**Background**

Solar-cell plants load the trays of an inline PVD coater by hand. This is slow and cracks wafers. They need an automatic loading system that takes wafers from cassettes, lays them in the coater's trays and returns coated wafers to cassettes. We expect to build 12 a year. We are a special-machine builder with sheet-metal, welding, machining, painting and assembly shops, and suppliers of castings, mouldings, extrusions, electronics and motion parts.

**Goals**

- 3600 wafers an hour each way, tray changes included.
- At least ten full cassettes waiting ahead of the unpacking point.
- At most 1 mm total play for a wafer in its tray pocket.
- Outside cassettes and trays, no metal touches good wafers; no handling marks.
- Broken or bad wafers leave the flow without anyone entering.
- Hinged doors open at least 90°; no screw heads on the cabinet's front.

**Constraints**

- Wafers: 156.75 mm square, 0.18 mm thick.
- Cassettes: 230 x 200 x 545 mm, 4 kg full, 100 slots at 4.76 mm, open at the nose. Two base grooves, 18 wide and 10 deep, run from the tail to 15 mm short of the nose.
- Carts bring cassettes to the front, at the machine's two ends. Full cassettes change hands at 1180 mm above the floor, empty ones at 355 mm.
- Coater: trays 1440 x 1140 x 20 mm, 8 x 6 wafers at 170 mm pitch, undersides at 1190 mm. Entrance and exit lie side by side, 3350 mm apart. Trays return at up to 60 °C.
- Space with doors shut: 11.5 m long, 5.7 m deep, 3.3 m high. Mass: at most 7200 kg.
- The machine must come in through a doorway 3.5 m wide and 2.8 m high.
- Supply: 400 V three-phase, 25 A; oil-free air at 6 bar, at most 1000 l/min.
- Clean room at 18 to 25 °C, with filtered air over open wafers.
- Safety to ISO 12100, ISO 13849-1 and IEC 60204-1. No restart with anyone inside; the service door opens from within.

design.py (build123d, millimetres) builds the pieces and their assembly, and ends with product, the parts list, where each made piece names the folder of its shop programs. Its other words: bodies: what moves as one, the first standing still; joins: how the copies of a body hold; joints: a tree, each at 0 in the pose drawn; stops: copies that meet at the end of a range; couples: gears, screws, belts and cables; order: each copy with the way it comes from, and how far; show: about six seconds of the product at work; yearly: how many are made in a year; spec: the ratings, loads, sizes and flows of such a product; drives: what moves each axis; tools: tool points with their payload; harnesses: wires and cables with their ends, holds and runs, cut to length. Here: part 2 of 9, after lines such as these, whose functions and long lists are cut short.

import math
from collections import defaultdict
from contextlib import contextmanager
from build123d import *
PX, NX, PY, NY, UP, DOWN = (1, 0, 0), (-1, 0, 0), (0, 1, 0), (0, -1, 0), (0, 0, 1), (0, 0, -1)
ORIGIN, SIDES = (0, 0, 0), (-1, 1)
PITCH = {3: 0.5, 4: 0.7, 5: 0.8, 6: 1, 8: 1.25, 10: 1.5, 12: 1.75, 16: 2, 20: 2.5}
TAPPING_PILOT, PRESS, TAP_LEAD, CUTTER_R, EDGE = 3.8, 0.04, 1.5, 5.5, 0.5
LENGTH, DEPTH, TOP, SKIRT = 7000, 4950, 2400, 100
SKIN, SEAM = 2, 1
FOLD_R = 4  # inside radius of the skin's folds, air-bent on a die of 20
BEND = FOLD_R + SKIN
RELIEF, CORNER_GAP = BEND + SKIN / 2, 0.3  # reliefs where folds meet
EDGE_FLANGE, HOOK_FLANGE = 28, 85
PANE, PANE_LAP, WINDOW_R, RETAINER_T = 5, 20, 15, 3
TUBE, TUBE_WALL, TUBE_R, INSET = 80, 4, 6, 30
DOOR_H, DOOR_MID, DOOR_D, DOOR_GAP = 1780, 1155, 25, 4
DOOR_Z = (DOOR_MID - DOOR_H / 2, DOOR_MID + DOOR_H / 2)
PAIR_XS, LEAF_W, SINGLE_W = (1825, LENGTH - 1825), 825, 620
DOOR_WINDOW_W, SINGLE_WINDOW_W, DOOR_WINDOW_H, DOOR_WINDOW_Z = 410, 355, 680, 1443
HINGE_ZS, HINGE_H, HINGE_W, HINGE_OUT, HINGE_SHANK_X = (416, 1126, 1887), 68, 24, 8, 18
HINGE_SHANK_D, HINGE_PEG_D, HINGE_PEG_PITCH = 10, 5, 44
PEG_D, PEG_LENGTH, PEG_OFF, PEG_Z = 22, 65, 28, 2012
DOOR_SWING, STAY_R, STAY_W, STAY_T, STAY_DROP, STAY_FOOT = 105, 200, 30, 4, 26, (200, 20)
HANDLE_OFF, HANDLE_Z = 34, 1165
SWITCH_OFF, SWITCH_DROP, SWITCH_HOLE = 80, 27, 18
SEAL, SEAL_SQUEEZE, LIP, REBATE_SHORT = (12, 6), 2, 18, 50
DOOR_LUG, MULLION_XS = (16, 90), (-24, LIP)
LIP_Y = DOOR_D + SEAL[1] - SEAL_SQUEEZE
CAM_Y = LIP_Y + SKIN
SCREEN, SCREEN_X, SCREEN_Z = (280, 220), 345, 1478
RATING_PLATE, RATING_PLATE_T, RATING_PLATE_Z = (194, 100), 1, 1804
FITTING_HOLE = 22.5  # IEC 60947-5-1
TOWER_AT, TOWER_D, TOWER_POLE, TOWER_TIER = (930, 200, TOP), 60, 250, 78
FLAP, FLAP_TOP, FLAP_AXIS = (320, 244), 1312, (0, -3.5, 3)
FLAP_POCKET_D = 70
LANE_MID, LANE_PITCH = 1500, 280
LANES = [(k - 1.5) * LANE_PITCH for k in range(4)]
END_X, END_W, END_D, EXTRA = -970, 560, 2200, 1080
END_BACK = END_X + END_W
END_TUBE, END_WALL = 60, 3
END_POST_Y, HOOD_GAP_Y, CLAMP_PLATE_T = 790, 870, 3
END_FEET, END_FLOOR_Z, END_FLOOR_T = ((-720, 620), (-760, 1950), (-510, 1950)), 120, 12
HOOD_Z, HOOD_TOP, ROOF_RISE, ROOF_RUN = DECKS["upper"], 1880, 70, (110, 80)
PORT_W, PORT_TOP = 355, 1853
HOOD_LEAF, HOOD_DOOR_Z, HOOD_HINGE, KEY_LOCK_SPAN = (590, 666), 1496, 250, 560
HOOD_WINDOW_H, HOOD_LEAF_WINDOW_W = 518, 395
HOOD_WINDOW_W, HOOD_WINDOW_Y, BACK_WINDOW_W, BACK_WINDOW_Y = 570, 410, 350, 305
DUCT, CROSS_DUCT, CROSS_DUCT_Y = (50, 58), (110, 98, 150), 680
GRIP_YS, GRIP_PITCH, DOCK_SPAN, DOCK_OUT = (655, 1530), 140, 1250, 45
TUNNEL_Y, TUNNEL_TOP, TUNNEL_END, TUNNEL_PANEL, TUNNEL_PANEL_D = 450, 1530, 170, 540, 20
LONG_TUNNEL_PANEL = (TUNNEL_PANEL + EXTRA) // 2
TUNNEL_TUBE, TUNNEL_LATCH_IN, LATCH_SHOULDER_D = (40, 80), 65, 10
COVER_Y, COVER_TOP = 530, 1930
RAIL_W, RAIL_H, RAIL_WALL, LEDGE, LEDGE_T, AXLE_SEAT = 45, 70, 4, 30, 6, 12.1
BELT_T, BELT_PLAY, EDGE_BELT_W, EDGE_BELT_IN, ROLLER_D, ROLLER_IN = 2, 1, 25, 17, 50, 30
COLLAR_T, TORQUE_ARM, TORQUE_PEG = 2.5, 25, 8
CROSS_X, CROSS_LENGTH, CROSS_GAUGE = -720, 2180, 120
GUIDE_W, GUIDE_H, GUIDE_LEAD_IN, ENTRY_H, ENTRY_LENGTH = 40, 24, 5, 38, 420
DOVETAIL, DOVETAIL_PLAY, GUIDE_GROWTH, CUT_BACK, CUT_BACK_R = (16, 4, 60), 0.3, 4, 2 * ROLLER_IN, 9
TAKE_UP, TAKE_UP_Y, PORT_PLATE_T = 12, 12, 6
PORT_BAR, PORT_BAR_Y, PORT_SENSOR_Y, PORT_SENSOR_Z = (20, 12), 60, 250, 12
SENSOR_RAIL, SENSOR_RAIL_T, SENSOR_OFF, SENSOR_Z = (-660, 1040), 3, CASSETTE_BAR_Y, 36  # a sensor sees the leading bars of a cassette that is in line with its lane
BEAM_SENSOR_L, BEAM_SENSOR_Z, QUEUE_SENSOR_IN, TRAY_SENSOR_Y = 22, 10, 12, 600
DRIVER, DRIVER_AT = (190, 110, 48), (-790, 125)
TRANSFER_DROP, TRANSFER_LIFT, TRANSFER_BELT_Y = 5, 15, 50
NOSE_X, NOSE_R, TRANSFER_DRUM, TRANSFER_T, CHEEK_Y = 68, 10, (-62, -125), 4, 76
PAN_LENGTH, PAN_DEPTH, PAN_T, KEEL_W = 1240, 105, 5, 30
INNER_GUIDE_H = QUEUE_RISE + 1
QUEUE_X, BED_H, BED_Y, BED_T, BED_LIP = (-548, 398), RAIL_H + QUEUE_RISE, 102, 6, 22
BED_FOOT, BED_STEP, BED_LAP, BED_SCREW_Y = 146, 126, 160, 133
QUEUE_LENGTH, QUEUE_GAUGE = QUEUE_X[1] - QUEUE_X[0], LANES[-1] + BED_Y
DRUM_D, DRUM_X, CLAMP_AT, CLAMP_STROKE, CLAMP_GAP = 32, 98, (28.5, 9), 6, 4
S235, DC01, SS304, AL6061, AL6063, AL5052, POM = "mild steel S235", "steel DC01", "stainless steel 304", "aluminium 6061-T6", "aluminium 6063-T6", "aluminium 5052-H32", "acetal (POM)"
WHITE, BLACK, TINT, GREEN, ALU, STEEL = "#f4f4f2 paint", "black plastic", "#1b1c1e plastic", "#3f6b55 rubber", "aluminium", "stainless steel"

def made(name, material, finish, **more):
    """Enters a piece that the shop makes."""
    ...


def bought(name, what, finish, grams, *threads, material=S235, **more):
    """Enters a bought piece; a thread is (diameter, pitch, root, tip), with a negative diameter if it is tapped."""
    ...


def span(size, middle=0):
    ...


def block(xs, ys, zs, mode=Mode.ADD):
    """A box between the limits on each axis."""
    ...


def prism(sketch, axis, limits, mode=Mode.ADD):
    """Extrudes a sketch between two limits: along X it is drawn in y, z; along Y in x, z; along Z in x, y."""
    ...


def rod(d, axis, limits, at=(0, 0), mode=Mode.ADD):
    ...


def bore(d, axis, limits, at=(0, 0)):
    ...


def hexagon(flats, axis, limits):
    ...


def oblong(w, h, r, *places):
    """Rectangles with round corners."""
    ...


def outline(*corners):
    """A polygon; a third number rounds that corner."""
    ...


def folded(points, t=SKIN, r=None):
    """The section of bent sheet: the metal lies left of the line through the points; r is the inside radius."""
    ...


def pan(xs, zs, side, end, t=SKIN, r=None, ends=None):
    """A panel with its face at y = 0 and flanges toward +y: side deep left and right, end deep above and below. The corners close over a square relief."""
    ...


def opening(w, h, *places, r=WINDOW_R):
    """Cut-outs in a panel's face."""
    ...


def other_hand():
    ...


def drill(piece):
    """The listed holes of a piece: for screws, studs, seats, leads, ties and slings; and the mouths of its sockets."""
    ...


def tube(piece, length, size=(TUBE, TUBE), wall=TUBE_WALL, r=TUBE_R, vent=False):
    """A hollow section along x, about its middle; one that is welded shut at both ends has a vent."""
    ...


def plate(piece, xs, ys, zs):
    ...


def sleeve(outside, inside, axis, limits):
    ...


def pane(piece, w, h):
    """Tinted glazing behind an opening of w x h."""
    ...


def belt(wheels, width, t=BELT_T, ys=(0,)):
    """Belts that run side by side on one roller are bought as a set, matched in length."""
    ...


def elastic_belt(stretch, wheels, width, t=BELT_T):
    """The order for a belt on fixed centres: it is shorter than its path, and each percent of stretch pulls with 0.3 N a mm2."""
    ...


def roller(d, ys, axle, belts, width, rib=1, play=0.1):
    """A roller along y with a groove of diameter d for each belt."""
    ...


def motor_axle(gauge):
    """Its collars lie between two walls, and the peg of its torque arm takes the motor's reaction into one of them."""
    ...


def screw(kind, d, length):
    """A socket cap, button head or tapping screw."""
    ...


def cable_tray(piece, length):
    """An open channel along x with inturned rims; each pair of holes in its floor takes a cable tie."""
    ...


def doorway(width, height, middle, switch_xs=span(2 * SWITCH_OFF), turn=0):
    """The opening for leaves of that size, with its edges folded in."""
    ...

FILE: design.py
# ---------------------------------------------------------------- pieces: doors and fittings

def leaf(piece, side, width, zs, window, window_z, lug_zs=()):
    """A door leaf that reaches from its hinge line at x = 0 toward that side. A pair's unlatched leaf has a lug that lies behind the latched one."""
    free = width - DOOR_GAP / 2
    with BuildPart() as p:
        pan(span(width - DOOR_GAP, side * width / 2), zs, DOOR_D, DOOR_D)
        for z in lug_zs:
            block((free - SKIN, free), (DOOR_D - BEND, DOOR_D), span(DOOR_LUG[1] + 2 * SKIN, z), Mode.SUBTRACT)
            prism(folded([(free, DOOR_D - 2 * BEND), (free, DOOR_D + EDGE), (free + DOOR_LUG[0], DOOR_D + EDGE)]), "Z", span(DOOR_LUG[1], z))
        opening(*window, (side * width / 2, window_z))
        drill(piece)
    return p.part


@made("Left leaf", DC01, WHITE)
def make_left_leaf():
    return leaf("Left leaf", 1, LEAF_W, DOOR_Z, (DOOR_WINDOW_W, DOOR_WINDOW_H), DOOR_WINDOW_Z, [HANDLE_Z])


@made("Right leaf", DC01, WHITE)
def make_right_leaf():
    return leaf("Right leaf", -1, LEAF_W, DOOR_Z, (DOOR_WINDOW_W, DOOR_WINDOW_H), DOOR_WINDOW_Z)


@made("Single leaf", DC01, WHITE)
def make_single_leaf():
    return leaf("Single leaf", 1, SINGLE_W, DOOR_Z, (SINGLE_WINDOW_W, DOOR_WINDOW_H), DOOR_WINDOW_Z)


@made("Hood leaf", DC01, WHITE)
def make_hood_leaf():
    return leaf("Hood leaf", 1, HOOD_LEAF[0], span(HOOD_LEAF[1]), (HOOD_LEAF_WINDOW_W, HOOD_WINDOW_H), 0, [0])


@made("Hood lock leaf", DC01, WHITE)
def make_hood_lock_leaf():
    return leaf("Hood lock leaf", -1, HOOD_LEAF[0], span(HOOD_LEAF[1]), (HOOD_LEAF_WINDOW_W, HOOD_WINDOW_H), 0)


def mullion(height, deep):
    """An angle that laps behind the upper and the lower lip of a pair's doorway; the latch's cam turns behind it."""
    x0, x1 = MULLION_XS
    with BuildPart() as p:
        prism(folded([(x0, CAM_Y + deep), (x0, CAM_Y), (x1, CAM_Y)]), "Z", span(height + 2 * (DOOR_GAP - FOLD_R)))
    return p.part


@made("Door mullion", DC01, WHITE)
def make_door_mullion():
    return mullion(DOOR_H, 55)


@made("Hood mullion", DC01, WHITE)
def make_hood_mullion():
    return mullion(HOOD_LEAF[1], 25)


@made("Door window", "PC", TINT)
def make_door_window():
    return pane("Door window", DOOR_WINDOW_W, DOOR_WINDOW_H)


@made("Single door window", "PC", TINT)
def make_single_door_window():
    return pane("Single door window", SINGLE_WINDOW_W, DOOR_WINDOW_H)


@made("Hood door window", "PC", TINT)
def make_hood_door_window():
    return pane("Hood door window", HOOD_LEAF_WINDOW_W, HOOD_WINDOW_H)


def door_seal(width, height):
    """Foam tape on the rebate's lips, drawn free: the leaves' flanges press it in by a third."""
    w, h = width - DOOR_GAP + SKIN, height + SKIN
    with BuildPart() as p:
        block(span(w), (LIP_Y - SEAL[1], LIP_Y), span(h))
        block(span(w - 2 * SEAL[0]), (LIP_Y - SEAL[1], LIP_Y), span(h - 2 * SEAL[0]), Mode.SUBTRACT)
    return p.part


@bought("Door seal", "self-adhesive EPDM foam tape 12 x 6, 6.9 m, butt-joined", "black rubber", 70, material="foam")
def make_door_seal():
    return door_seal(2 * LEAF_W, DOOR_H)


@bought("Single door seal", "self-adhesive EPDM foam tape 12 x 6, 4.8 m, butt-joined", "black rubber", 50, material="foam")
def make_single_door_seal():
    return door_seal(SINGLE_W, DOOR_H)


@bought("Hood door seal", "self-adhesive EPDM foam tape 12 x 6, 3.7 m, butt-joined", "black rubber", 40, material="foam")
def make_hood_door_seal():
    return door_seal(2 * HOOD_LEAF[0], HOOD_LEAF[1])


def hinge_pegs(side):
    """Two pegs take the door's weight; the catches of the shank between them spring out behind the sheet."""
    x, r, tip = side * HINGE_SHANK_X, HINGE_SHANK_D / 2, SKIN + 10
    for z in span(HINGE_PEG_PITCH):
        rod(HINGE_PEG_D, "Y", (0, SKIN), (x, z))
    rod(HINGE_SHANK_D, "Y", (0, tip), (x, 0))
    for up in SIDES:
        prism(outline((SKIN, up * (r - 1)), (SKIN, up * (r + 0.8)), (tip, up * (r - 1))), "X", span(3, x))
        block(span(HINGE_SHANK_D, x), (0, tip), (up * (r - 2.7), up * (r - 1.2)), Mode.SUBTRACT)


def fixed_half():
    block((-HINGE_W, -2), (-HINGE_OUT, 0), span(HINGE_H))
    rod(14, "Z", span(HINGE_H), (0, -HINGE_OUT))
    bore(15, "Z", span(30.2), (0, -HINGE_OUT))
    rod(6, "Z", span(HINGE_H), (0, -HINGE_OUT))
    hinge_pegs(-1)


def moving_half():
    block((2, HINGE_W), (-HINGE_OUT, 0), span(HINGE_H))
    bore(15, "Z", span(HINGE_H), (0, -HINGE_OUT))
    block((2, HINGE_W), (-HINGE_OUT, 0), span(30))
    rod(14, "Z", span(30), (0, -HINGE_OUT))
    bore(6.1, "Z", span(30), (0, -HINGE_OUT))
    hinge_pegs(1)


def hinge_set(half, zs, side=1):
    """The like halves of one leaf's hinges."""
    with BuildPart() as one:
        half()
        if side < 0:
            other_hand()
    with BuildPart() as p, Locations(*((0, 0, z) for z in zs)):
        add(one.part)
    return p.part


HINGE = "{} snap-in enclosure hinges 48 x 68, black die-cast zinc with sprung steel catches, 600 N each"
LEFT_HINGES, RIGHT_HINGES, HOOD_HINGES = (HINGE.format(lot) for lot in ("left-hand set of three", "right-hand set of three", "pair of"))


@bought("Hinge fixed", LEFT_HINGES, "black paint", 195, material="zinc")
def make_hinge_fixed():
    return hinge_set(fixed_half, HINGE_ZS)


@bought("Hinge moving", LEFT_HINGES, "black paint", 165, material="zinc")
def make_hinge_moving():
    return hinge_set(moving_half, HINGE_ZS)


@bought("Hinge fixed right", RIGHT_HINGES, "black paint", 195, material="zinc")
def make_hinge_fixed_right():
    return hinge_set(fixed_half, HINGE_ZS, -1)


@bought("Hinge moving right", RIGHT_HINGES, "black paint", 165, material="zinc")
def make_hinge_moving_right():
    return hinge_set(moving_half, HINGE_ZS, -1)


@bought("Hood hinge fixed", HOOD_HINGES, "black paint", 130, material="zinc")
def make_hood_hinge_fixed():
    return hinge_set(fixed_half, span(2 * HOOD_HINGE))


@bought("Hood hinge moving", HOOD_HINGES, "black paint", 110, material="zinc")
def make_hood_hinge_moving():
    return hinge_set(moving_half, span(2 * HOOD_HINGE))


def door_stay():
    """A quadrant about the hinge line, as it stands with the door open: its foot is welded in the leaf, and its hook meets the back of the doorway's
    upper lip 9 degrees before the leaf would meet the peg. 50 N at the handle give 200 N at the hook and 95 MPa in the arm"""
    xs, hook, face = span(STAY_W, STAY_R), HINGE_OUT + CAM_Y + STAY_T, HINGE_OUT + SKIN
    with BuildSketch() as arm:
        Circle(xs[1])
        Circle(xs[0], mode=Mode.SUBTRACT)
        Rectangle(2 * xs[1], xs[1], align=(Align.CENTER, Align.MAX), mode=Mode.INTERSECT)
        with Locations(Rot(0, 0, -DOOR_SWING) * Pos(STAY_R, face)):
            Rectangle(4 * xs[1], xs[1], align=(Align.CENTER, Align.MIN), mode=Mode.INTERSECT)
            Rectangle(*STAY_FOOT, align=(Align.CENTER, Align.MIN))
    prism(arm.sketch, "Z", (0, STAY_T))
    prism(folded([(0, 0), (hook, 0), (hook, STAY_DROP - SKIN)], STAY_T), "X", xs)


@made("Door stay", S235, WHITE)
def make_door_stay():
    with BuildPart() as p:
        door_stay()
    return p.part


@made("Door stay right", S235, WHITE)
def make_door_stay_right():
    with BuildPart() as p:
        door_stay()
        other_hand()
    return p.part


@made("Door peg", POM, "#efeae2 plastic")
def make_door_peg():
    with BuildPart() as p:
        rod(PEG_D, "Y", (-PEG_LENGTH, 0))
        chamfer(p.edges().filter_by(GeomType.CIRCLE), EDGE)
        drill("Door peg")
    return p.part


SQUARE_END = CAM_Y + 8
CAM_SCREW = (PITCH[4], (0, SQUARE_END, 0), (0, SQUARE_END - 10, 0))


def latch_barrel():
    rod(22, "Y", (0, 18))
    rod(20, "Y", (18, CAM_Y))
    bore(10.1, "Y", (-10, CAM_Y))


def latch_spindle():
    rod(10, "Y", (-10, CAM_Y + 0.1))
    block(span(6.95), (CAM_Y, SQUARE_END), span(6.95))
    bore(4, "Y", (SQUARE_END - 13, SQUARE_END))


def latch_cam(y):
    """Its blade turns behind a face at y."""
    with BuildPart() as p:
        prism(oblong(2 * HANDLE_OFF + 26, 18, 6), "Y", (y + 0.1, y + 4))
        chamfer(p.faces().sort_by(Axis.Y)[0].edges(), SEAL_SQUEEZE + 0.5)
        rod(12, "Y", (CAM_Y + 0.1, y + 4))
        rod(18, "Y", (y + 4, SQUARE_END + 1))
        block(span(7), (CAM_Y, SQUARE_END), span(7), Mode.SUBTRACT)
        with Locations(Plane((0, SQUARE_END + 1, 0), z_dir=PY)):
            add(screw("Cap", 4, 11))
    return p.part


@bought("Latch cam", "offset double cam for a 7 mm square, with captive M4 screw", "zinc steel", 55, (4, *CAM_SCREW))
def make_latch_cam():
    return latch_cam(CAM_Y + SKIN)


@bought("Escape cam", "double cam with inside release lever for a 7 mm square, with captive M4 screw", "#2f8f4a paint", 130, (4, *CAM_SCREW))
def make_escape_cam():
    """The walkway's door opens from within"""
    with BuildPart() as p:
        add(latch_cam(CAM_Y))
        prism(folded([(CAM_Y + 24, 120), (CAM_Y + 24, 40), (CAM_Y + 4, 20), (CAM_Y + 4, 7)], 4), "X", span(16))
    return p.part


BARREL_THREAD = (22, 1.5, ORIGIN, (0, 18, 0))
HANDLE, KNOB = "swing handle latch 150", "quarter-turn knob latch"


@bought("Handle housing", HANDLE, BLACK, 130, BARREL_THREAD, material="zinc")
def make_handle_housing():
    with BuildPart() as p:
        prism(oblong(32, 150, 14, (0, -55)), "Y", (-8, 0))
        latch_barrel()
    return p.part


@bought("Handle lever", HANDLE, BLACK, 140, (-4, *CAM_SCREW), material="zinc")
def make_handle_lever():
    with BuildPart() as p:
        rod(28, "Y", (-22, -8.1))
        prism(oblong(20, 125, 8, (0, -58)), "Y", (-20, -9))
        latch_spindle()
    return p.part


@bought("Knob housing", KNOB, "chrome", 45, BARREL_THREAD, material="zinc")
def make_knob_housing():
    with BuildPart() as p:
        rod(30, "Y", (-5, 0))
        latch_barrel()
    return p.part


@bought("Knob", KNOB, BLACK, 70, (-4, *CAM_SCREW), material="zinc")
def make_knob():
    with BuildPart() as p:
        rod(30, "Y", (-28, -14))
        fillet(p.edges().filter_by(GeomType.CIRCLE), 4)
        rod(16, "Y", (-14, -5.1))
        latch_spindle()
    return p.part


def lock_head():
    rod(32, "Y", (-5, 0))
    bore(16, "Y", (-5, -1))
    block(span(8), (-5, -1), span(8))


@bought("Key lock", "pair of snap-in square-key cabinet locks 22", BLACK, 60, material="PA6")
def make_key_lock():
    r = FITTING_HOLE / 2 - 0.1
    with BuildPart() as one:
        lock_head()
        rod(2 * r, "Y", (0, DOOR_D))
        for side in SIDES:
            prism(outline((side * (r - 1), SKIN), (side * (r + 0.7), SKIN), (side * (r - 1), SKIN + 10)), "Z", span(4))
            block((side * (r - 3), side * (r - 1.5)), (0, SKIN + 14), span(2 * r), Mode.SUBTRACT)
    with BuildPart() as p, Locations(*((0, 0, z) for z in span(KEY_LOCK_SPAN))):
        add(one.part)
    return p.part


@bought("Panel latch", "square-key shoulder screw latch M6", BLACK, 35, (6, 1, (0, TUNNEL_PANEL_D, 0), (0, TUNNEL_PANEL_D + 8, 0)))
def make_panel_latch():
    with BuildPart() as p:
        lock_head()
        rod(LATCH_SHOULDER_D, "Y", (0, TUNNEL_PANEL_D))
        rod(6, "Y", (0, TUNNEL_PANEL_D + 8))
    return p.part


@bought("Panel nut", "panel nut M22 x 1.5", "zinc steel", 10, (-22, 1.5, (0, SKIN + 5, 0), (0, SKIN, 0)))
def make_panel_nut():
    with BuildPart() as p:
        with BuildSketch(Plane.XZ.offset(-SKIN)):
            RegularPolygon(13.5, 6, major_radius=False)
            Circle(11, mode=Mode.SUBTRACT)
        extrude(amount=-5)
    return p.part


@bought("Door switch", "snap-in safety switch 18 with holding magnet, two channels, 24 V", "yellow plastic", 45, material="PA6")
def make_door_switch():
    """Its flange bears the magnet's pull from behind; two barbed arms keep it in its hole."""
    r = SWITCH_HOLE / 2 - 0.1
    with BuildPart() as p:
        rod(2 * r, "Y", (SKIN + 0.3, 50))
        rod(24, "Y", (CAM_Y, CAM_Y + 4))
        rod(15, "Y", (50, 63))
        for side in SIDES:
            prism(outline((side * (r - 1), LIP_Y), (side * (r + 0.7), LIP_Y), (side * (r - 1), LIP_Y - 10)), "Z", span(4))
            block((side * (r - 3), side * (r - 1.5)), (LIP_Y - 14, CAM_Y), span(2 * r), Mode.SUBTRACT)
        drill("Door switch")
    return p.part


@bought("Screen clip", "spring clip frame for the touch panel", "zinc steel", 160, material="spring steel")
def make_screen_clip():
    with BuildPart() as p:
        prism(oblong(SCREEN[0] - 8, SCREEN[1] - 8, 5), "Y", (SKIN, SKIN + 6))
        prism(oblong(SCREEN[0] - 18, SCREEN[1] - 18, 1), "Y", (SKIN, SKIN + 6), Mode.SUBTRACT)
    return p.part


@bought("Touch screen", "10.4-inch touch panel, power over Ethernet, 15 W", "#2c2e31 plastic", 1900, material="ABS")
def make_touch_screen():
    with BuildPart() as p:
        prism(oblong(*SCREEN, 8), "Y", (-8, 0))
        block(span(SCREEN[0] - 50), (-8, -6.5), span(SCREEN[1] - 50, 4), Mode.SUBTRACT)
        prism(oblong(SCREEN[0] - 18, SCREEN[1] - 18, 1), "Y", (0, 50))
        drill("Touch screen")
    return p.part


@made("Rating plate", SS304, "#9a9a96 paint")
def make_rating_plate():
    with BuildPart() as p:
        prism(oblong(*RATING_PLATE, 3), "Y", (-RATING_PLATE_T, 0))
    return p.part


STOP = "emergency stop 22 mm, 2 NC, with yellow guard"


@bought("Stop guard", STOP, "#e8b030 plastic", 110, BARREL_THREAD, material="PA6")
def make_stop_guard():
    with BuildPart() as p:
        rod(88, "Y", (-44, 0))
        chamfer(p.edges().sort_by(Axis.Y)[0], 5)
        bore(68, "Y", (-44, -8))
        prism(oblong(60, 44, 12, (-46, 0)), "X", span(90), Mode.SUBTRACT)
        rod(22, "Y", (0, 18))
        rod(20, "Y", (18, 55))
        bore(14.1, "Y", (-8, 14))
        drill("Stop guard")
    return p.part


@bought("Stop button", STOP, "#b8281e plastic", 20, material="PA6")
def make_stop_button():
    with BuildPart() as p:
        rod(46, "Y", (-44, -24))
        fillet(p.edges().sort_by(Axis.Y)[0], 7)
        rod(30, "Y", (-24, -12))
        rod(14, "Y", (-12, 10))
    return p.part


STOP_BOX = "emergency stop, 2 NC, in a yellow box 68 x 68 with M16 stud, lock nut and M12 socket"
STOP_BOX_W, STOP_BOX_D = 68, 60


@bought("Stop box", STOP_BOX, "#e8b030 plastic", 170, (16, 1, ORIGIN, (0, 8, 0)), material="PA6")
def make_stop_box():
    with BuildPart() as p:
        rod(16, "Y", (0, 8))
        hexagon(30, "Y", (-8, 0))
        prism(oblong(STOP_BOX_W, STOP_BOX_W, 6), "Y", (-STOP_BOX_D, -8))
        bore(14.1, "Y", (-STOP_BOX_D, 22 - STOP_BOX_D))
        drill("Stop box")
    return p.part


@bought("Stop box button", STOP_BOX, "#b8281e plastic", 20, material="PA6")
def make_stop_box_button():
    button = make_stop_button()
    with BuildPart() as p, Locations((0, 8 - STOP_BOX_D, 0)):
        add(button)
    return p.part


TOWER, WALL_LAMP = "signal tower 60, three tiers, on a pole, 24 V 6 W", "wall signal lamp, three tiers, 24 V 4 W"


@bought("Tower base", TOWER, "#e8e8e4 plastic", 420, (22, 1.5, ORIGIN, (0, 0, -18)), material="ABS")
def make_tower_base():
    with BuildPart() as p:
        rod(TOWER_D, "Z", (TOWER_POLE, TOWER_POLE + TOWER_TIER))
        chamfer(p.edges().sort_by(Axis.Z)[0], 5)
        rod(32, "Z", (TOWER_POLE - 18, TOWER_POLE))
        rod(22, "Z", (-18, TOWER_POLE))
        rod(70, "Z", (0, 8))
        rod(10, "Z", (TOWER_POLE, TOWER_POLE + 4 * TOWER_TIER))
        rod(TOWER_D, "Z", span(8, TOWER_POLE + 4 * TOWER_TIER + 4))
        chamfer(p.edges().sort_by(Axis.Z)[-1], 4)
    return p.part


def tower_tier(k):
    return sleeve(TOWER_D, 10, "Z", (TOWER_POLE + k * TOWER_TIER, TOWER_POLE + (k + 1) * TOWER_TIER))


@bought("Tower green tier", TOWER, "#55e0b8 plastic", 70, material="PC")
def make_tower_green_tier():
    return tower_tier(1)


@bought("Tower amber tier", TOWER, "#e8b828 plastic", 70, material="PC")
def make_tower_amber_tier():
    return tower_tier(2)


@bought("Tower red tier", TOWER, "#d03a3a plastic", 70, material="PC")
def make_tower_red_tier():
    return tower_tier(3)


LENS_W, LENS_H, LENS_OUT, LENS_R, LENS_PITCH = 72, 30, 38, 22, 35
LENS_ZS = {"green": -LENS_PITCH, "amber": 0, "red": LENS_PITCH}


def lamp_section(back):
    x = LENS_W / 2
    return outline((-x, back), (-x, -LENS_OUT, LENS_R), (x, -LENS_OUT, LENS_R), (x, back))


@bought("Wall lamp body", WALL_LAMP, "chrome", 380, BARREL_THREAD, material="ABS")
def make_wall_lamp_body():
    with BuildPart() as p:
        prism(oblong(80, 228, 24), "Y", (-10, 0))
        prism(lamp_section(-10), "Z", span(196))
        for z in LENS_ZS.values():
            prism(lamp_section(-12), "Z", span(LENS_H, z), Mode.SUBTRACT)
        rod(22, "Y", (0, 18))
    return p.part


def lamp_lens(colour):
    with BuildPart() as p:
        prism(lamp_section(-12), "Z", span(LENS_H, LENS_ZS[colour]))
    return p.part


@bought("Wall lamp green lens", WALL_LAMP, "#55e0b8 plastic", 25, material="PC")
def make_wall_lamp_green_lens():
    return lamp_lens("green")


@bought("Wall lamp amber lens", WALL_LAMP, "#7a6230 plastic", 25, material="PC")
def make_wall_lamp_amber_lens():
    return lamp_lens("amber")


@bought("Wall lamp red lens", WALL_LAMP, "#6e3636 plastic", 25, material="PC")
def make_wall_lamp_red_lens():
    return lamp_lens("red")


@made("Service flap", DC01, WHITE)
def make_service_flap():
    with BuildPart() as p:
        prism(oblong(*FLAP, 4, (0, -FLAP[1] / 2)), "Y", (-SKIN, 0))
    return p.part


@made("Flap pocket", DC01, WHITE)
def make_flap_pocket():
    """A closed box for the keyboard, welded behind the flap's opening, so that the flap gives no way into the cell"""
    with BuildPart() as p:
        pan(span(FLAP[0]), span(FLAP[1]), FLAP_POCKET_D, FLAP_POCKET_D)
    return p.part


PIANO = "weld-on piano hinge 280, steel"


@bought("Flap hinge fixed", PIANO, WHITE, 50, material=DC01)
def make_flap_hinge_fixed():
    with BuildPart() as p:
        block(span(280), (-0.8, 0), (2, 20))
        for side in SIDES:
            rod(5.6, "X", (side * 70.1, side * 140), FLAP_AXIS[1:])
        rod(2.5, "X", span(280), FLAP_AXIS[1:])
    return p.part


@bought("Flap hinge moving", PIANO, WHITE, 45, material=DC01)
def make_flap_hinge_moving():
    with BuildPart() as p:
        block(span(280), (-SKIN - 0.8, -SKIN), (-18, -0.5))
        block(span(140), (-SKIN - 0.8, -SKIN), (-1, 2))
        rod(5, "X", span(140), FLAP_AXIS[1:])
        bore(2.6, "X", span(140), FLAP_AXIS[1:])
    return p.part


@bought("Flap pull", "self-adhesive finger pull 56 x 42", BLACK, 17, material="ABS")
def make_flap_pull():
    with BuildPart() as p:
        prism(oblong(56, 42, 4), "Y", (-8, 0))
        block(span(36), (-8, -2), (-15, -2), Mode.SUBTRACT)
    return p.part


# ---------------------------------------------------------------- pieces: end modules and tunnels

def end_tube(piece, length, vent=False):
    return tube(piece, length, (END_TUBE, END_TUBE), END_WALL, 5, vent)


@made("End post", S235, WHITE)
def make_end_post():
    return end_tube("End post", HOOD_Z - SKIRT)


@made("End back post", S235, WHITE)
def make_end_back_post():
    return end_tube("End back post", HOOD_Z - SKIRT)


@made("End middle post", S235, WHITE)
def make_end_middle_post():
    return end_tube("End middle post", HOOD_Z - SKIRT - 2 * END_TUBE, vent=True)


@made("End long rail", S235, WHITE)
def make_end_long_rail():
    return end_tube("End long rail", END_D - 2 * END_TUBE, vent=True)


@made("Grip rail", S235, WHITE)
def make_grip_rail():
    return end_tube("Grip rail", END_D - 2 * END_TUBE, vent=True)


@made("Dock rail", S235, WHITE)
def make_dock_rail():
    return end_tube("Dock rail", END_D - 2 * END_TUBE, vent=True)


@made("End queue rail", S235, WHITE)
def make_end_queue_rail():
    return end_tube("End queue rail", END_D - END_POST_Y - 1.5 * END_TUBE, vent=True)


@made("End short rail", S235, WHITE)
def make_end_short_rail():
    return end_tube("End short rail", END_W - 2 * END_TUBE, vent=True)


@made("End floor", S235, WHITE)
def make_end_floor():
    return plate("End floor", span(END_W - 2 * END_TUBE), (END_TUBE - END_D / 2, END_D / 2), span(END_FLOOR_T))


@made("End rear panel", DC01, WHITE)
def make_end_rear_panel():
    return plate("End rear panel", span(END_W - 24), (0, SKIN), (SKIRT + 12, HOOD_Z - 12))


BACK_PANEL = (END_POST_Y - 1.5 * END_TUBE, HOOD_Z - SKIRT - 2 * END_TUBE - 2 * SKIN)


@made("End back panel", DC01, WHITE)
def make_end_back_panel():
    with BuildPart() as p:
        pan(span(BACK_PANEL[0]), span(BACK_PANEL[1]), 50, EDGE_FLANGE)
        drill("End back panel")
    return p.part


@made("End back panel right", DC01, WHITE)
def make_end_back_panel_right():
    with BuildPart() as p:
        pan(span(BACK_PANEL[0]), span(BACK_PANEL[1]), 50, EDGE_FLANGE)
        other_hand()
        drill("End back panel right")
    return p.part


@made("Clamp plate", SS304, STEEL)
def make_clamp_plate():
    return plate("Clamp plate", span(44), (-CLAMP_PLATE_T, 0), span(60))


def hood_wall():
    """Front with the port, outer side with the doorway and a window, and rear, in one sheet. Its origin is the outer front corner."""
    prism(folded([(END_W, END_D), (0, END_D), (0, 0), (END_W, 0)]), "Z", (HOOD_Z + RELIEF, HOOD_TOP))
    prism(folded([(0, HOOD_TOP), (0, HOOD_Z), (45, HOOD_Z)]), "Y", (RELIEF, END_D - RELIEF))
    block(span(PORT_W, CROSS_X - END_X), (0, SKIN), (HOOD_Z, PORT_TOP), Mode.SUBTRACT)
    prism(oblong(HOOD_WINDOW_W, HOOD_WINDOW_H, WINDOW_R, (HOOD_WINDOW_Y, HOOD_DOOR_Z)), "X", (0, SKIN), Mode.SUBTRACT)
    doorway(2 * HOOD_LEAF[0], HOOD_LEAF[1], (0, LANE_MID, HOOD_DOOR_Z), turn=-90)


@made("Hood wall", DC01, WHITE)
def make_hood_wall():
    with BuildPart() as p:
        hood_wall()
        drill("Hood wall")
    return p.part


@made("Hood wall right", DC01, WHITE)
def make_hood_wall_right():
    with BuildPart() as p:
        hood_wall()
        other_hand()
        drill("Hood wall right")
    return p.part


def hood_back():
    """The gable toward the cabinet, with a window and the cassettes' way into the tunnel."""
    y0, y1, ridge = SKIN, END_D - SKIN, HOOD_TOP + ROOF_RISE
    gable = outline((y0, HOOD_Z + RELIEF), (y1, HOOD_Z + RELIEF), (y1, HOOD_TOP), (y1 - ROOF_RUN[1], ridge, SKIN), (y0 + ROOF_RUN[1], ridge, SKIN), (y0, HOOD_TOP))
    prism(gable, "X", (-SKIN, 0))
    prism(folded([(-45, HOOD_Z), (0, HOOD_Z), (0, HOOD_TOP)]), "Y", (END_TUBE, HOOD_GAP_Y))
    block((-SKIN, 0), (HOOD_GAP_Y, END_D - END_TUBE), (HOOD_Z, PORT_TOP), Mode.SUBTRACT)
    prism(oblong(BACK_WINDOW_W, HOOD_WINDOW_H, WINDOW_R, (BACK_WINDOW_Y, HOOD_DOOR_Z)), "X", (-SKIN, 0), Mode.SUBTRACT)


@made("Hood back", DC01, WHITE)
def make_hood_back():
    with BuildPart() as p:
        hood_back()
        drill("Hood back")
    return p.part


@made("Hood back right", DC01, WHITE)
def make_hood_back_right():
    with BuildPart() as p:
        hood_back()
        other_hand()
        drill("Hood back right")
    return p.part


@made("Hood roof", DC01, WHITE)
def make_hood_roof():
    """A flat top with three sloping skirts, whose mitres are welded. Their lower edges lie on the wall's inner rim."""
    half, (run_x, run_y) = END_D / 2 - SKIN, ROOF_RUN
    top_x, top_y, relief = SKIN + run_x, half - run_y, SKIN
    slope_x, slope_y = math.hypot(run_x, ROOF_RISE), math.hypot(run_y, ROOF_RISE)
    with BuildPart() as p:
        stub = (top_y + relief * run_y / slope_y, ROOF_RISE * (1 - relief / slope_y))
        prism(folded([(-stub[0], stub[1]), (-top_y, ROOF_RISE), (top_y, ROOF_RISE), stub]), "X", (top_x + relief, END_W))
        stub = (top_x - relief * run_x / slope_x, ROOF_RISE * (1 - relief / slope_x))
        prism(folded([stub, (top_x, ROOF_RISE), (END_W, ROOF_RISE)]), "Y", span(2 * (top_y - relief)))
        skirt = outline((0, 0.5 - half), (slope_x - relief, relief - top_y), (slope_x - relief, top_y - relief), (0, half - 0.5))
        face = Plane((SKIN, 0, 0), (run_x, 0, ROOF_RISE), (-ROOF_RISE, 0, run_x))
        extrude(face * skirt, amount=SKIN, dir=face.z_dir)
        for side in SIDES:
            skirt = outline((0, side * (SKIN + 0.5)), (slope_y - relief, side * (top_x + relief)), (slope_y - relief, side * END_W), (0, side * END_W))
            face = Plane((0, side * half, 0), (0, -side * run_y, ROOF_RISE), (0, side * ROOF_RISE, run_y))
            extrude(face * skirt, amount=SKIN, dir=face.z_dir)
    return p.part


@made("Hood window", "PC", TINT)
def make_hood_window():
    return pane("Hood window", HOOD_WINDOW_W, HOOD_WINDOW_H)


@made("Back window", "PC", "#4a4238 plastic")
def make_back_window():
    return pane("Back window", BACK_WINDOW_W, HOOD_WINDOW_H)


@made("Back window right", "PC", "#4a4238 plastic")
def make_back_window_right():
    return pane("Back window right", BACK_WINDOW_W, HOOD_WINDOW_H)


@made("Window retainer", DC01, WHITE)
def make_window_retainer():
    ys = (SKIN + PANE, SKIN + PANE + RETAINER_T)
    with BuildPart() as p:
        prism(oblong(BACK_WINDOW_W + 2 * PANE_LAP + 4, HOOD_WINDOW_H + 2 * PANE_LAP + 4, 5), "Y", ys)
        prism(oblong(BACK_WINDOW_W, HOOD_WINDOW_H, WINDOW_R), "Y", ys, Mode.SUBTRACT)
        drill("Window retainer")
    return p.part


@bought("Call button", "illuminated push button 22 mm, 24 V", "#3d6f80 plastic", 35, BARREL_THREAD, material="PA6")
def make_call_button():
    with BuildPart() as p:
        rod(32, "Y", (-8, 0))
        rod(22, "Y", (-11, 18))
        rod(20, "Y", (18, 42))
    return p.part


DUCT_PLASTIC = "#e9e8ee plastic"


def duct(piece, length):
    return tube(piece, length, DUCT, 2, 3)


@made("Top duct", "PVC", DUCT_PLASTIC)
def make_top_duct():
    return duct("Top duct", END_D - 2 * END_TUBE - 2 * BEND)


@made("Riser duct", "PVC", DUCT_PLASTIC)
def make_riser_duct():
    return duct("Riser duct", HOOD_Z - SKIRT - 2 * END_TUBE - 2 * DUCT[1] - SEAM)


FRONT_DUCT_YS, REAR_DUCT_YS = (END_TUBE + BEND, CROSS_DUCT_Y - CROSS_DUCT[0] / 2 - SKIN), (CROSS_DUCT_Y + CROSS_DUCT[0] / 2 + SKIN, END_D - END_TUBE - BEND)


@made("Front duct", "PVC", DUCT_PLASTIC)
def make_front_duct():
    return duct("Front duct", FRONT_DUCT_YS[1] - FRONT_DUCT_YS[0])


@made("Rear duct", "PVC", DUCT_PLASTIC)
def make_rear_duct():
    return duct("Rear duct", REAR_DUCT_YS[1] - REAR_DUCT_YS[0])


@made("Duct junction", DC01, WHITE)
def make_duct_junction():
    """A folded hood that leads the cables from the ducts in under the conveyor."""
    w, h, deep = CROSS_DUCT
    with BuildPart() as p:
        prism(folded([(w / 2, 0), (w / 2, h), (-w / 2, h), (-w / 2, 0)]), "X", (RELIEF, deep))
        prism(folded([(deep, h), (0, h), (0, 0)]), "Y", span(w - 2 * RELIEF))
        block((13, DUCT[0] - 4), span(w), (0, DUCT[1] - 8), Mode.SUBTRACT)
    return p.part


@bought("Grip", "bridge handle 140, black polyamide", BLACK, 90, material="PA6")
def make_grip():
    half = GRIP_PITCH / 2
    with BuildPart() as p:
        prism(outline((-half - 13, 0), (-half - 13, -46, 12), (half + 13, -46, 12), (half + 13, 0), (half - 11, 0), (half - 11, -34, 6), (11 - half, -34, 6), (11 - half, 0)), "Z", span(26))
        for side in SIDES:
            bore(11, "Y", (-46, -10), (side * half, 0))
        drill("Grip")
    return p.part


DOCK = "cam-action docking clamp with plunger 20"


@bought("Dock clamp", DOCK, "zinc steel", 950)
def make_dock_clamp():
    with BuildPart() as p:
        prism(oblong(110, 50, 5), "Y", (-6, 0))
        block(span(56), (-DOCK_OUT - 22, -6), (-42, -6))
        block(span(56), (-DOCK_OUT - 22, -6), (14, 24))
        block(span(56), (-16, -6), (-42, 24))
        block(span(40), span(40, -DOCK_OUT), (24, 46))
        rod(14, "Z", (-70, 24), (0, -DOCK_OUT))
        rod(26, "Z", (-86, -66), (0, -DOCK_OUT))
        chamfer(p.edges().sort_by(Axis.Z)[0], 6)
        drill("Dock clamp")
    return p.part


@bought("Dock lever", DOCK, "#d8505a plastic", 160)
def make_dock_lever():
    with BuildPart() as p:
        rod(26, "X", (60, 165), (0, 4))
        fillet(p.edges().filter_by(GeomType.CIRCLE), 8)
        rod(12, "X", (0, 70), (0, 4))
        rod(30, "Z", (-5.9, 13.9))
        bore(14.1, "Z", (-6, 14))
    return p.part


@bought("Dock reflector", "self-adhesive reflector 36 x 34 for the cassette cart", "#b4aec8 plastic", 10, material="acrylic")
def make_dock_reflector():
    with BuildPart() as p:
        prism(oblong(36, 34, 3), "Y", (-4, 0))
        block(span(20), (-4, -2), (-6, 17), Mode.SUBTRACT)
    return p.part


def tunnel_tube(piece, length, vent=False):
    return tube(piece, length, TUNNEL_TUBE, END_WALL, 5, vent)


@made("Tunnel post", S235, WHITE)
def make_tunnel_post():
    return tunnel_tube("Tunnel post", TUNNEL_TOP - SKIRT)


@made("Tunnel rail", S235, WHITE)
def make_tunnel_rail():
    return tunnel_tube("Tunnel rail", TUNNEL_END - END_BACK - 2 * TUNNEL_TUBE[1], vent=True)


@made("Tunnel rail long", S235, WHITE)
def make_tunnel_rail_long():
    return tunnel_tube("Tunnel rail long", TUNNEL_END - END_BACK - 2 * TUNNEL_TUBE[1] + EXTRA, vent=True)


@made("Tunnel tray", DC01, WHITE)
def make_tunnel_tray():
    return cable_tray("Tunnel tray", TUNNEL_END - END_BACK - 2 * SEAM)


@made("Tunnel tray long", DC01, WHITE)
def make_tunnel_tray_long():
    return cable_tray("Tunnel tray long", TUNNEL_END - END_BACK - 2 * SEAM + EXTRA)


def tunnel_panel(piece, width):
    with BuildPart() as p:
        pan(span(width - DOOR_GAP), span(TUNNEL_TOP - SKIRT), TUNNEL_PANEL_D, TUNNEL_PANEL_D)
        drill(piece)
    return p.part


@made("Tunnel panel", DC01, WHITE)
def make_tunnel_panel():
    return tunnel_panel("Tunnel panel", TUNNEL_PANEL)


@made("Tunnel panel long", DC01, WHITE)
def make_tunnel_panel_long():
    return tunnel_panel("Tunnel panel long", LONG_TUNNEL_PANEL)


def tunnel_wall(piece, extra):
    with BuildPart() as p:
        pan(span(INSET - END_BACK + extra), (SKIRT, COVER_TOP - SKIN), 55, 55)
        drill(piece)
    return p.part


@made("Tunnel wall", DC01, WHITE)
def make_tunnel_wall():
    return tunnel_wall("Tunnel wall", 0)


@made("Tunnel wall long", DC01, WHITE)
def make_tunnel_wall_long():
    return tunnel_wall("Tunnel wall long", EXTRA)


def tunnel_cover(piece, extra):
    rear, shelf = END_D + SKIN, TUNNEL_TOP + SKIN
    with BuildPart() as p:
        section = folded([(rear, COVER_TOP - 30), (rear, COVER_TOP), (COVER_Y, COVER_TOP), (COVER_Y, shelf), (TUNNEL_Y + TUNNEL_PANEL_D, shelf)])
        prism(section, "X", span(INSET - END_BACK + extra - 2 * SEAM))
        drill(piece)
    return p.part


@made("Tunnel cover", DC01, WHITE)
def make_tunnel_cover():
    return tunnel_cover("Tunnel cover", 0)


@made("Tunnel cover long", DC01, WHITE)
def make_tunnel_cover_long():
    return tunnel_cover("Tunnel cover long", EXTRA)


# ---------------------------------------------------------------- pieces: cross conveyors and transfers

ROLLER_Z = -BELT_T - ROLLER_D / 2


def dovetail(middle, foot, play=0, deeper=0):
    """The section of the rib that holds a guide on its rail."""
    wide, high = DOVETAIL[0] / 2 - play, DOVETAIL[1] + deeper
    neck = wide - high / math.tan(math.radians(DOVETAIL[2]))
    return outline((middle - neck, foot), (middle + neck, foot), (middle + wide, foot + high), (middle - wide, foot + high))


def cut_back(length, ys, zs):
    """Room for a roller at each end of an extrusion."""
    prism(oblong(2 * CUT_BACK, abs(ys[1] - ys[0]), CUT_BACK_R, *((x, sum(ys) / 2) for x in span(length))), "Z", zs, Mode.SUBTRACT)

def edge_rail(length):
    """A box extrusion with a ledge for the belt; y = 0 is its inner face."""
    block(span(length), (0, RAIL_W), (-RAIL_H, -BELT_T))
    prism(oblong(RAIL_W - 3 * RAIL_WALL, RAIL_H - BELT_T - 3 * RAIL_WALL, 2, ((RAIL_W + RAIL_WALL) / 2, -(RAIL_H + BELT_T) / 2)), "X", span(length), Mode.SUBTRACT)
    block(span(length), (-LEDGE, 0), (-BELT_T - LEDGE_T, -BELT_T))
    cut_back(length, (-2 * LEDGE, 0), (-RAIL_H, 0))


def cross_rail(piece, idler_end):
    """It carries a guide on its rib; the idler's axle is drawn along the slot to tension the belts."""
    with BuildPart() as p:
        edge_rail(CROSS_LENGTH)
        prism(dovetail(GUIDE_W / 2, -BELT_T, 2 * DOVETAIL_PLAY), "X", span(CROSS_LENGTH))
        with BuildSketch() as slot, Locations((idler_end * (CROSS_LENGTH / 2 - ROLLER_IN), ROLLER_Z)):
            SlotCenterToCenter(TAKE_UP, AXLE_SEAT)
        prism(slot.sketch, "Y", (0, 2 * RAIL_WALL), Mode.SUBTRACT)
        drill(piece)
    return p.part


def end_wheels(length):
    return [(side * (length / 2 - ROLLER_IN), ROLLER_Z, ROLLER_D / 2) for side in SIDES]


def roller_stud(gauge):
    return 12, 1.25, (0, gauge, 0), (0, gauge + 8, 0)


def shell_ys(gauge):
    return span(2 * (gauge - COLLAR_T) - 1)


def edge_roller(gauge, waist=ROLLER_D):
    """Between the belts' grooves the shell stays a belt's thickness under the load."""
    with BuildPart() as p:
        add(roller(ROLLER_D, shell_ys(gauge), 12, span(2 * (gauge - EDGE_BELT_IN)), EDGE_BELT_W))
        add(sleeve(ROLLER_D + 4, waist, "Y", span(2 * (gauge - LEDGE - 14))), mode=Mode.SUBTRACT)
    return p.part


@made("Cross rail", AL6063, ALU)
def make_cross_rail():
    return cross_rail("Cross rail", -1)


@made("Cross rail right", AL6063, ALU)
def make_cross_rail_right():
    return cross_rail("Cross rail right", 1)


@made("Cross rail far", AL6063, ALU)
def make_cross_rail_far():
    """It lacks the other rail's holes for the motor roller's peg and plug."""
    return cross_rail("Cross rail far", 1)


@made("Cross rail far right", AL6063, ALU)
def make_cross_rail_far_right():
    return cross_rail("Cross rail far right", -1)


@made("Port plate", AL5052, ALU)
def make_port_plate():
    """It closes the ends of both rails, and the take-up screws bear on it."""
    inner, outer, top, bar = CROSS_GAUGE, CROSS_GAUGE + RAIL_W, -BELT_T, 12 - RAIL_H
    half = [(outer, -RAIL_H, 2), (outer, top, 2), (inner, top, 2), (inner, bar, 4)]
    with BuildPart() as p:
        prism(outline(*half, *((-y, z, r) for y, z, r in reversed(half))), "X", (-PORT_PLATE_T, 0))
        drill("Port plate")
    return p.part


CROSS_MOTOR, CROSS_IDLER = "motor roller 50 x 234 with torque arm, 24 V 40 W", "take-up idler 50 x 234 with two pulleys and sealed bearings"


@bought("Cross motor axle", CROSS_MOTOR, STEEL, 230)
def make_cross_motor_axle():
    return motor_axle(CROSS_GAUGE)


@bought("Cross motor roller", CROSS_MOTOR, STEEL, 1200)
def make_cross_motor_roller():
    return edge_roller(CROSS_GAUGE)


@bought("Cross idler axle", CROSS_IDLER, STEEL, 240)
def make_cross_idler_axle():
    with BuildPart() as p:
        rod(12, "Y", span(2 * (CROSS_GAUGE + TAKE_UP_Y) + 9))
        drill("Cross idler axle")
    return p.part


@bought("Cross idler roller", CROSS_IDLER, ALU, 420, material=AL6061)
def make_cross_idler_roller():
    return edge_roller(CROSS_GAUGE, 20)


@bought("Cross belt", "endless PU belt 25 x 2 x 4400, matched pair", GREEN, 520, material="rubber PU")
def make_cross_belt():
    return belt(end_wheels(CROSS_LENGTH), EDGE_BELT_W, ys=span(2 * (CROSS_GAUGE - EDGE_BELT_IN)))


def guide(piece, high):
    """A side guide, taller at the port. It slides onto the rail's rib; a screw's head keys it at the port, and the other holes leave it room to grow."""
    x0, x1 = span(CROSS_LENGTH)
    with BuildPart() as p:
        prism(outline((x0, 0), (x1, 0), (x1, high), (x0 + ENTRY_LENGTH, high), (x0 + ENTRY_LENGTH, ENTRY_H), (x0, ENTRY_H)), "Y", span(GUIDE_W))
        chamfer(p.edges().filter_by(Axis.Z).group_by(Axis.X)[0], GUIDE_LEAD_IN)
        prism(dovetail(0, 0, deeper=DOVETAIL_PLAY), "X", (x0, x1), Mode.SUBTRACT)
        drill(piece)
    return p.part


@made("Outer guide", "UHMW-PE", "#34363a plastic")
def make_outer_guide():
    return guide("Outer guide", GUIDE_H)


@made("Inner guide", "UHMW-PE", "#34363a plastic")
def make_inner_guide():
    """Lifted cassettes slide over its low part into the lanes."""
    return guide("Inner guide", INNER_GUIDE_H)


@made("Port bar", AL6061, ALU)
def make_port_bar():
    """It lies across the guides at the upper port, so that no cassette can run off the belts; cassettes are lifted over it."""
    return plate("Port bar", span(2 * (CROSS_GAUGE + GUIDE_W)), span(PORT_BAR[0]), (0, PORT_BAR[1]))


def sensor_rail():
    tabs = [LANE_MID + y + SENSOR_OFF - END_D / 2 for y in LANES]
    t = SENSOR_RAIL_T
    prism(oblong(SENSOR_RAIL[1] - SENSOR_RAIL[0], 44, 3, (sum(SENSOR_RAIL) / 2, 4)), "Z", (0, t))
    for x in tabs:
        prism(oblong(36 + 2 * t, 34, 1, (x, -20)), "Z", (0, t), Mode.SUBTRACT)
        prism(folded([(-12, SENSOR_Z + 18), (-12, 0), (0, 0)], t), "X", span(36, x))


@made("Sensor rail", AL5052, ALU)
def make_sensor_rail():
    with BuildPart() as p:
        sensor_rail()
        drill("Sensor rail")
    return p.part


@made("Sensor rail right", AL5052, ALU)
def make_sensor_rail_right():
    with BuildPart() as p:
        sensor_rail()
        other_hand()
        drill("Sensor rail right")
    return p.part


@bought("Optical sensor", "diffuse photoelectric sensor with M18 nose, 24 V", "#26282b plastic", 30, (18, 1, ORIGIN, (0, -9, 0)), material="ABS")
def make_optical_sensor():
    with BuildPart() as p:
        prism(oblong(22, 40, 3, (0, 2)), "Y", (0, 22))
        rod(18, "Y", (-9, 0))
        drill("Optical sensor")
    return p.part


@bought("Beam sensor", "laser sensor M12 with lock nut and background suppression, range 1.2 m, 24 V", STEEL, 20, (12, 1, ORIGIN, (0, -5.5, 0)), material=SS304)
def make_beam_sensor():
    """It looks across a conveyor through the guide lip, just over the belts."""
    with BuildPart() as p:
        rod(12, "Y", (-5.5, BEAM_SENSOR_L))
        hexagon(16, "Y", (0, 4))
        drill("Beam sensor")
    return p.part


@bought("Roller driver", "twelve-channel driver for motor rollers with sensor and door inputs, fieldbus, 24 V 24 A", "black paint", 750, material="ABS")
def make_roller_driver():
    w, deep, h = DRIVER
    with BuildPart() as p:
        prism(oblong(w, deep, 4), "Z", (0, h))
        prism(oblong(w + 40, deep - 40, 6), "Z", (0, 4))
        drill("Roller driver")
    return p.part


@made("Transfer pan", SS304, STEEL)
def make_transfer_pan():
    """A hat section under the rails, with a window at each lane and a slot that keeps each deck square to it."""
    out, y = CROSS_GAUGE + RAIL_W, CROSS_GAUGE
    with BuildPart() as p:
        prism(folded([(out, 0), (y, 0), (y, PAN_T - PAN_DEPTH), (-y, PAN_T - PAN_DEPTH), (-y, 0), (-out, 0)], PAN_T), "X", span(PAN_LENGTH))
        prism(oblong(LANE_PITCH - 50, PAN_DEPTH - 44, 6, *((x, -PAN_DEPTH / 2) for x in LANES)), "Y", span(2 * out), Mode.SUBTRACT)
        prism(oblong(2 * TRANSFER_T, KEEL_W + 0.4, 1, *((x + CHEEK_Y - TRANSFER_T / 2, -TRANSFER_DRUM[0]) for x in LANES)), "Z", (-PAN_DEPTH, 0), Mode.SUBTRACT)
        drill("Transfer pan")
    return p.part


LIFT_CYLINDER = "round air cylinder, bore 25, stroke 15, with lock nut on its stud and a hexagon on its rod"
LIFT_PORT_ZS = (13, 92)
LIFT_ROD_TOP = RAIL_H + PAN_DEPTH - PAN_T - TRANSFER_DROP - BELT_T


@bought("Lift cylinder", LIFT_CYLINDER, ALU, 240, (20, 1, ORIGIN, (0, 0, -7)), material=AL6061)
def make_lift_cylinder():
    with BuildPart() as p:
        rod(32, "Z", (7, 115))
        rod(22, "Z", (7, 130))
        rod(20, "Z", (-7, 7))
        hexagon(30, "Z", (0, 6))
        for z in LIFT_PORT_ZS:
            rod(11, "Y", (-30, 0), (0, z))
        bore(14.1, "Z", (60, 130))
        drill("Lift cylinder")
    return p.part


@bought("Lift rod", LIFT_CYLINDER, STEEL, 90, (10, 1, (0, 0, LIFT_ROD_TOP - TRANSFER_T), (0, 0, LIFT_ROD_TOP)))
def make_lift_rod():
    """It turns in its cylinder, and is screwed up tight into the deck."""
    with BuildPart() as p:
        rod(14, "Z", (60, LIFT_ROD_TOP - TRANSFER_T))
        hexagon(24, "Z", span(24, LIFT_ROD_TOP - TRANSFER_T - 12))
        rod(10, "Z", (60, LIFT_ROD_TOP))
    return p.part


@made("Transfer deck", SS304, "#3a3c3e paint")
def make_transfer_deck():
    """The belts run over its two PTFE-coated noses; the cheek carries the gearmotor, and its keel slides in the pan's slot."""
    top, back = -BELT_T, math.radians(40)
    tip, (x, z) = NOSE_X + NOSE_R / math.tan(back / 2), TRANSFER_DRUM
    with BuildPart() as p:
        noses = [(tip - 46 * math.cos(back), top - 46 * math.sin(back)), (tip, top), (-NOSE_X - NOSE_R, top), (-NOSE_X - NOSE_R, top - 28)]
        prism(folded(noses, TRANSFER_T, NOSE_R - TRANSFER_T), "Y", span(2 * TRANSFER_BELT_Y + 22))
        prism(folded([(CHEEK_Y, -40), (CHEEK_Y, top), (0, top)], TRANSFER_T, NOSE_R - TRANSFER_T), "X", (-60, 30))
        (k0, k1), low = span(KEEL_W, x), top - LIFT_ROD_TOP - PAN_T - TRANSFER_LIFT - 1
        keel = [(k0, z - 30), (k0, low, 1), (k1, low, 1), (k1, z - 30)]
        prism(outline((-60, -40), (x - 30, z + 30), (x - 30, z - 30, 5), *keel, (x + 30, z - 30, 5), (30, -40)), "Y", (CHEEK_Y - TRANSFER_T, CHEEK_Y))
        drill("Transfer deck")
    return p.part


TRANSFER_MOTOR = "geared motor 60 with threaded collar and grooved drum 32, 24 V 25 W"


@bought("Transfer motor", TRANSFER_MOTOR, "#26282b paint", 850, (36, 1, ORIGIN, (0, -5, 0)))
def make_transfer_motor():
    with BuildPart() as p:
        prism(oblong(60, 60, 6), "Y", (0, 38))
        prism(oblong(56, 56, 10), "Y", (38, 90))
        rod(36, "Y", (-5, 0))
        bore(12.1, "Y", (-8, 30))
        drill("Transfer motor")
    return p.part


@bought("Transfer drum", TRANSFER_MOTOR, ALU, 330, material=AL6061)
def make_transfer_drum():
    ys = (-CHEEK_Y - TRANSFER_BELT_Y - 12, -5.5)
    with BuildPart() as p:
        add(roller(DRUM_D, ys, 10, span(2 * TRANSFER_BELT_Y, -CHEEK_Y), 16))
        rod(12, "Y", (ys[0], 30))
    return p.part


TRANSFER_BELT = ([*((x, -BELT_T - NOSE_R, NOSE_R) for x in (NOSE_X, -NOSE_X)), (*TRANSFER_DRUM, DRUM_D / 2)], 16)


@bought("Transfer belt", elastic_belt(3, *TRANSFER_BELT) + ", matched pair", GREEN, 40, material="rubber PU")
def make_transfer_belt():
    return belt(*TRANSFER_BELT, ys=span(2 * TRANSFER_BELT_Y))


# ---------------------------------------------------------------- pieces: cassette queues

def queue_bed(piece, length, outer=0):
    """A lane's extrusion: slider bed, guide lips and legs; one foot laps over its neighbour's. The outer leg of an outer bed runs on and carries the rollers."""
    xs, sole = span(length if outer else length - 2 * CUT_BACK), (-BED_H, BED_T - BED_H)
    with BuildPart() as p:
        block(xs, span(2 * BED_Y), (-BELT_T - BED_T, -BELT_T))
        for side, toe in zip(SIDES, (BED_FOOT, BED_STEP + BED_T)):
            block(xs, (side * BED_Y, side * (BED_Y + BED_T)), (-BED_H, BED_LIP))
            block(xs, (side * BED_Y, side * toe), sole)
        block(xs, (BED_STEP, BED_LAP), (sole[1], sole[1] + BED_T))
        if outer:
            cut_back(length, (outer * BED_Y, -outer * LANE_PITCH), (-BED_H, BED_LIP))
        drill(piece)
    return p.part


BLACK_ANODISED = "#202224 anodised"


@made("Inner bed", AL6063, BLACK_ANODISED)
def make_inner_bed():
    return queue_bed("Inner bed", QUEUE_LENGTH)


@made("Outer bed", AL6063, BLACK_ANODISED)
def make_outer_bed():
    return queue_bed("Outer bed", QUEUE_LENGTH, 1)


@made("Outer bed far", AL6063, BLACK_ANODISED)
def make_outer_bed_far():
    return queue_bed("Outer bed far", QUEUE_LENGTH, -1)


@made("Inner bed long", AL6063, BLACK_ANODISED)
def make_inner_bed_long():
    return queue_bed("Inner bed long", QUEUE_LENGTH + EXTRA)


@made("Outer bed long", AL6063, BLACK_ANODISED)
def make_outer_bed_long():
    return queue_bed("Outer bed long", QUEUE_LENGTH + EXTRA, 1)
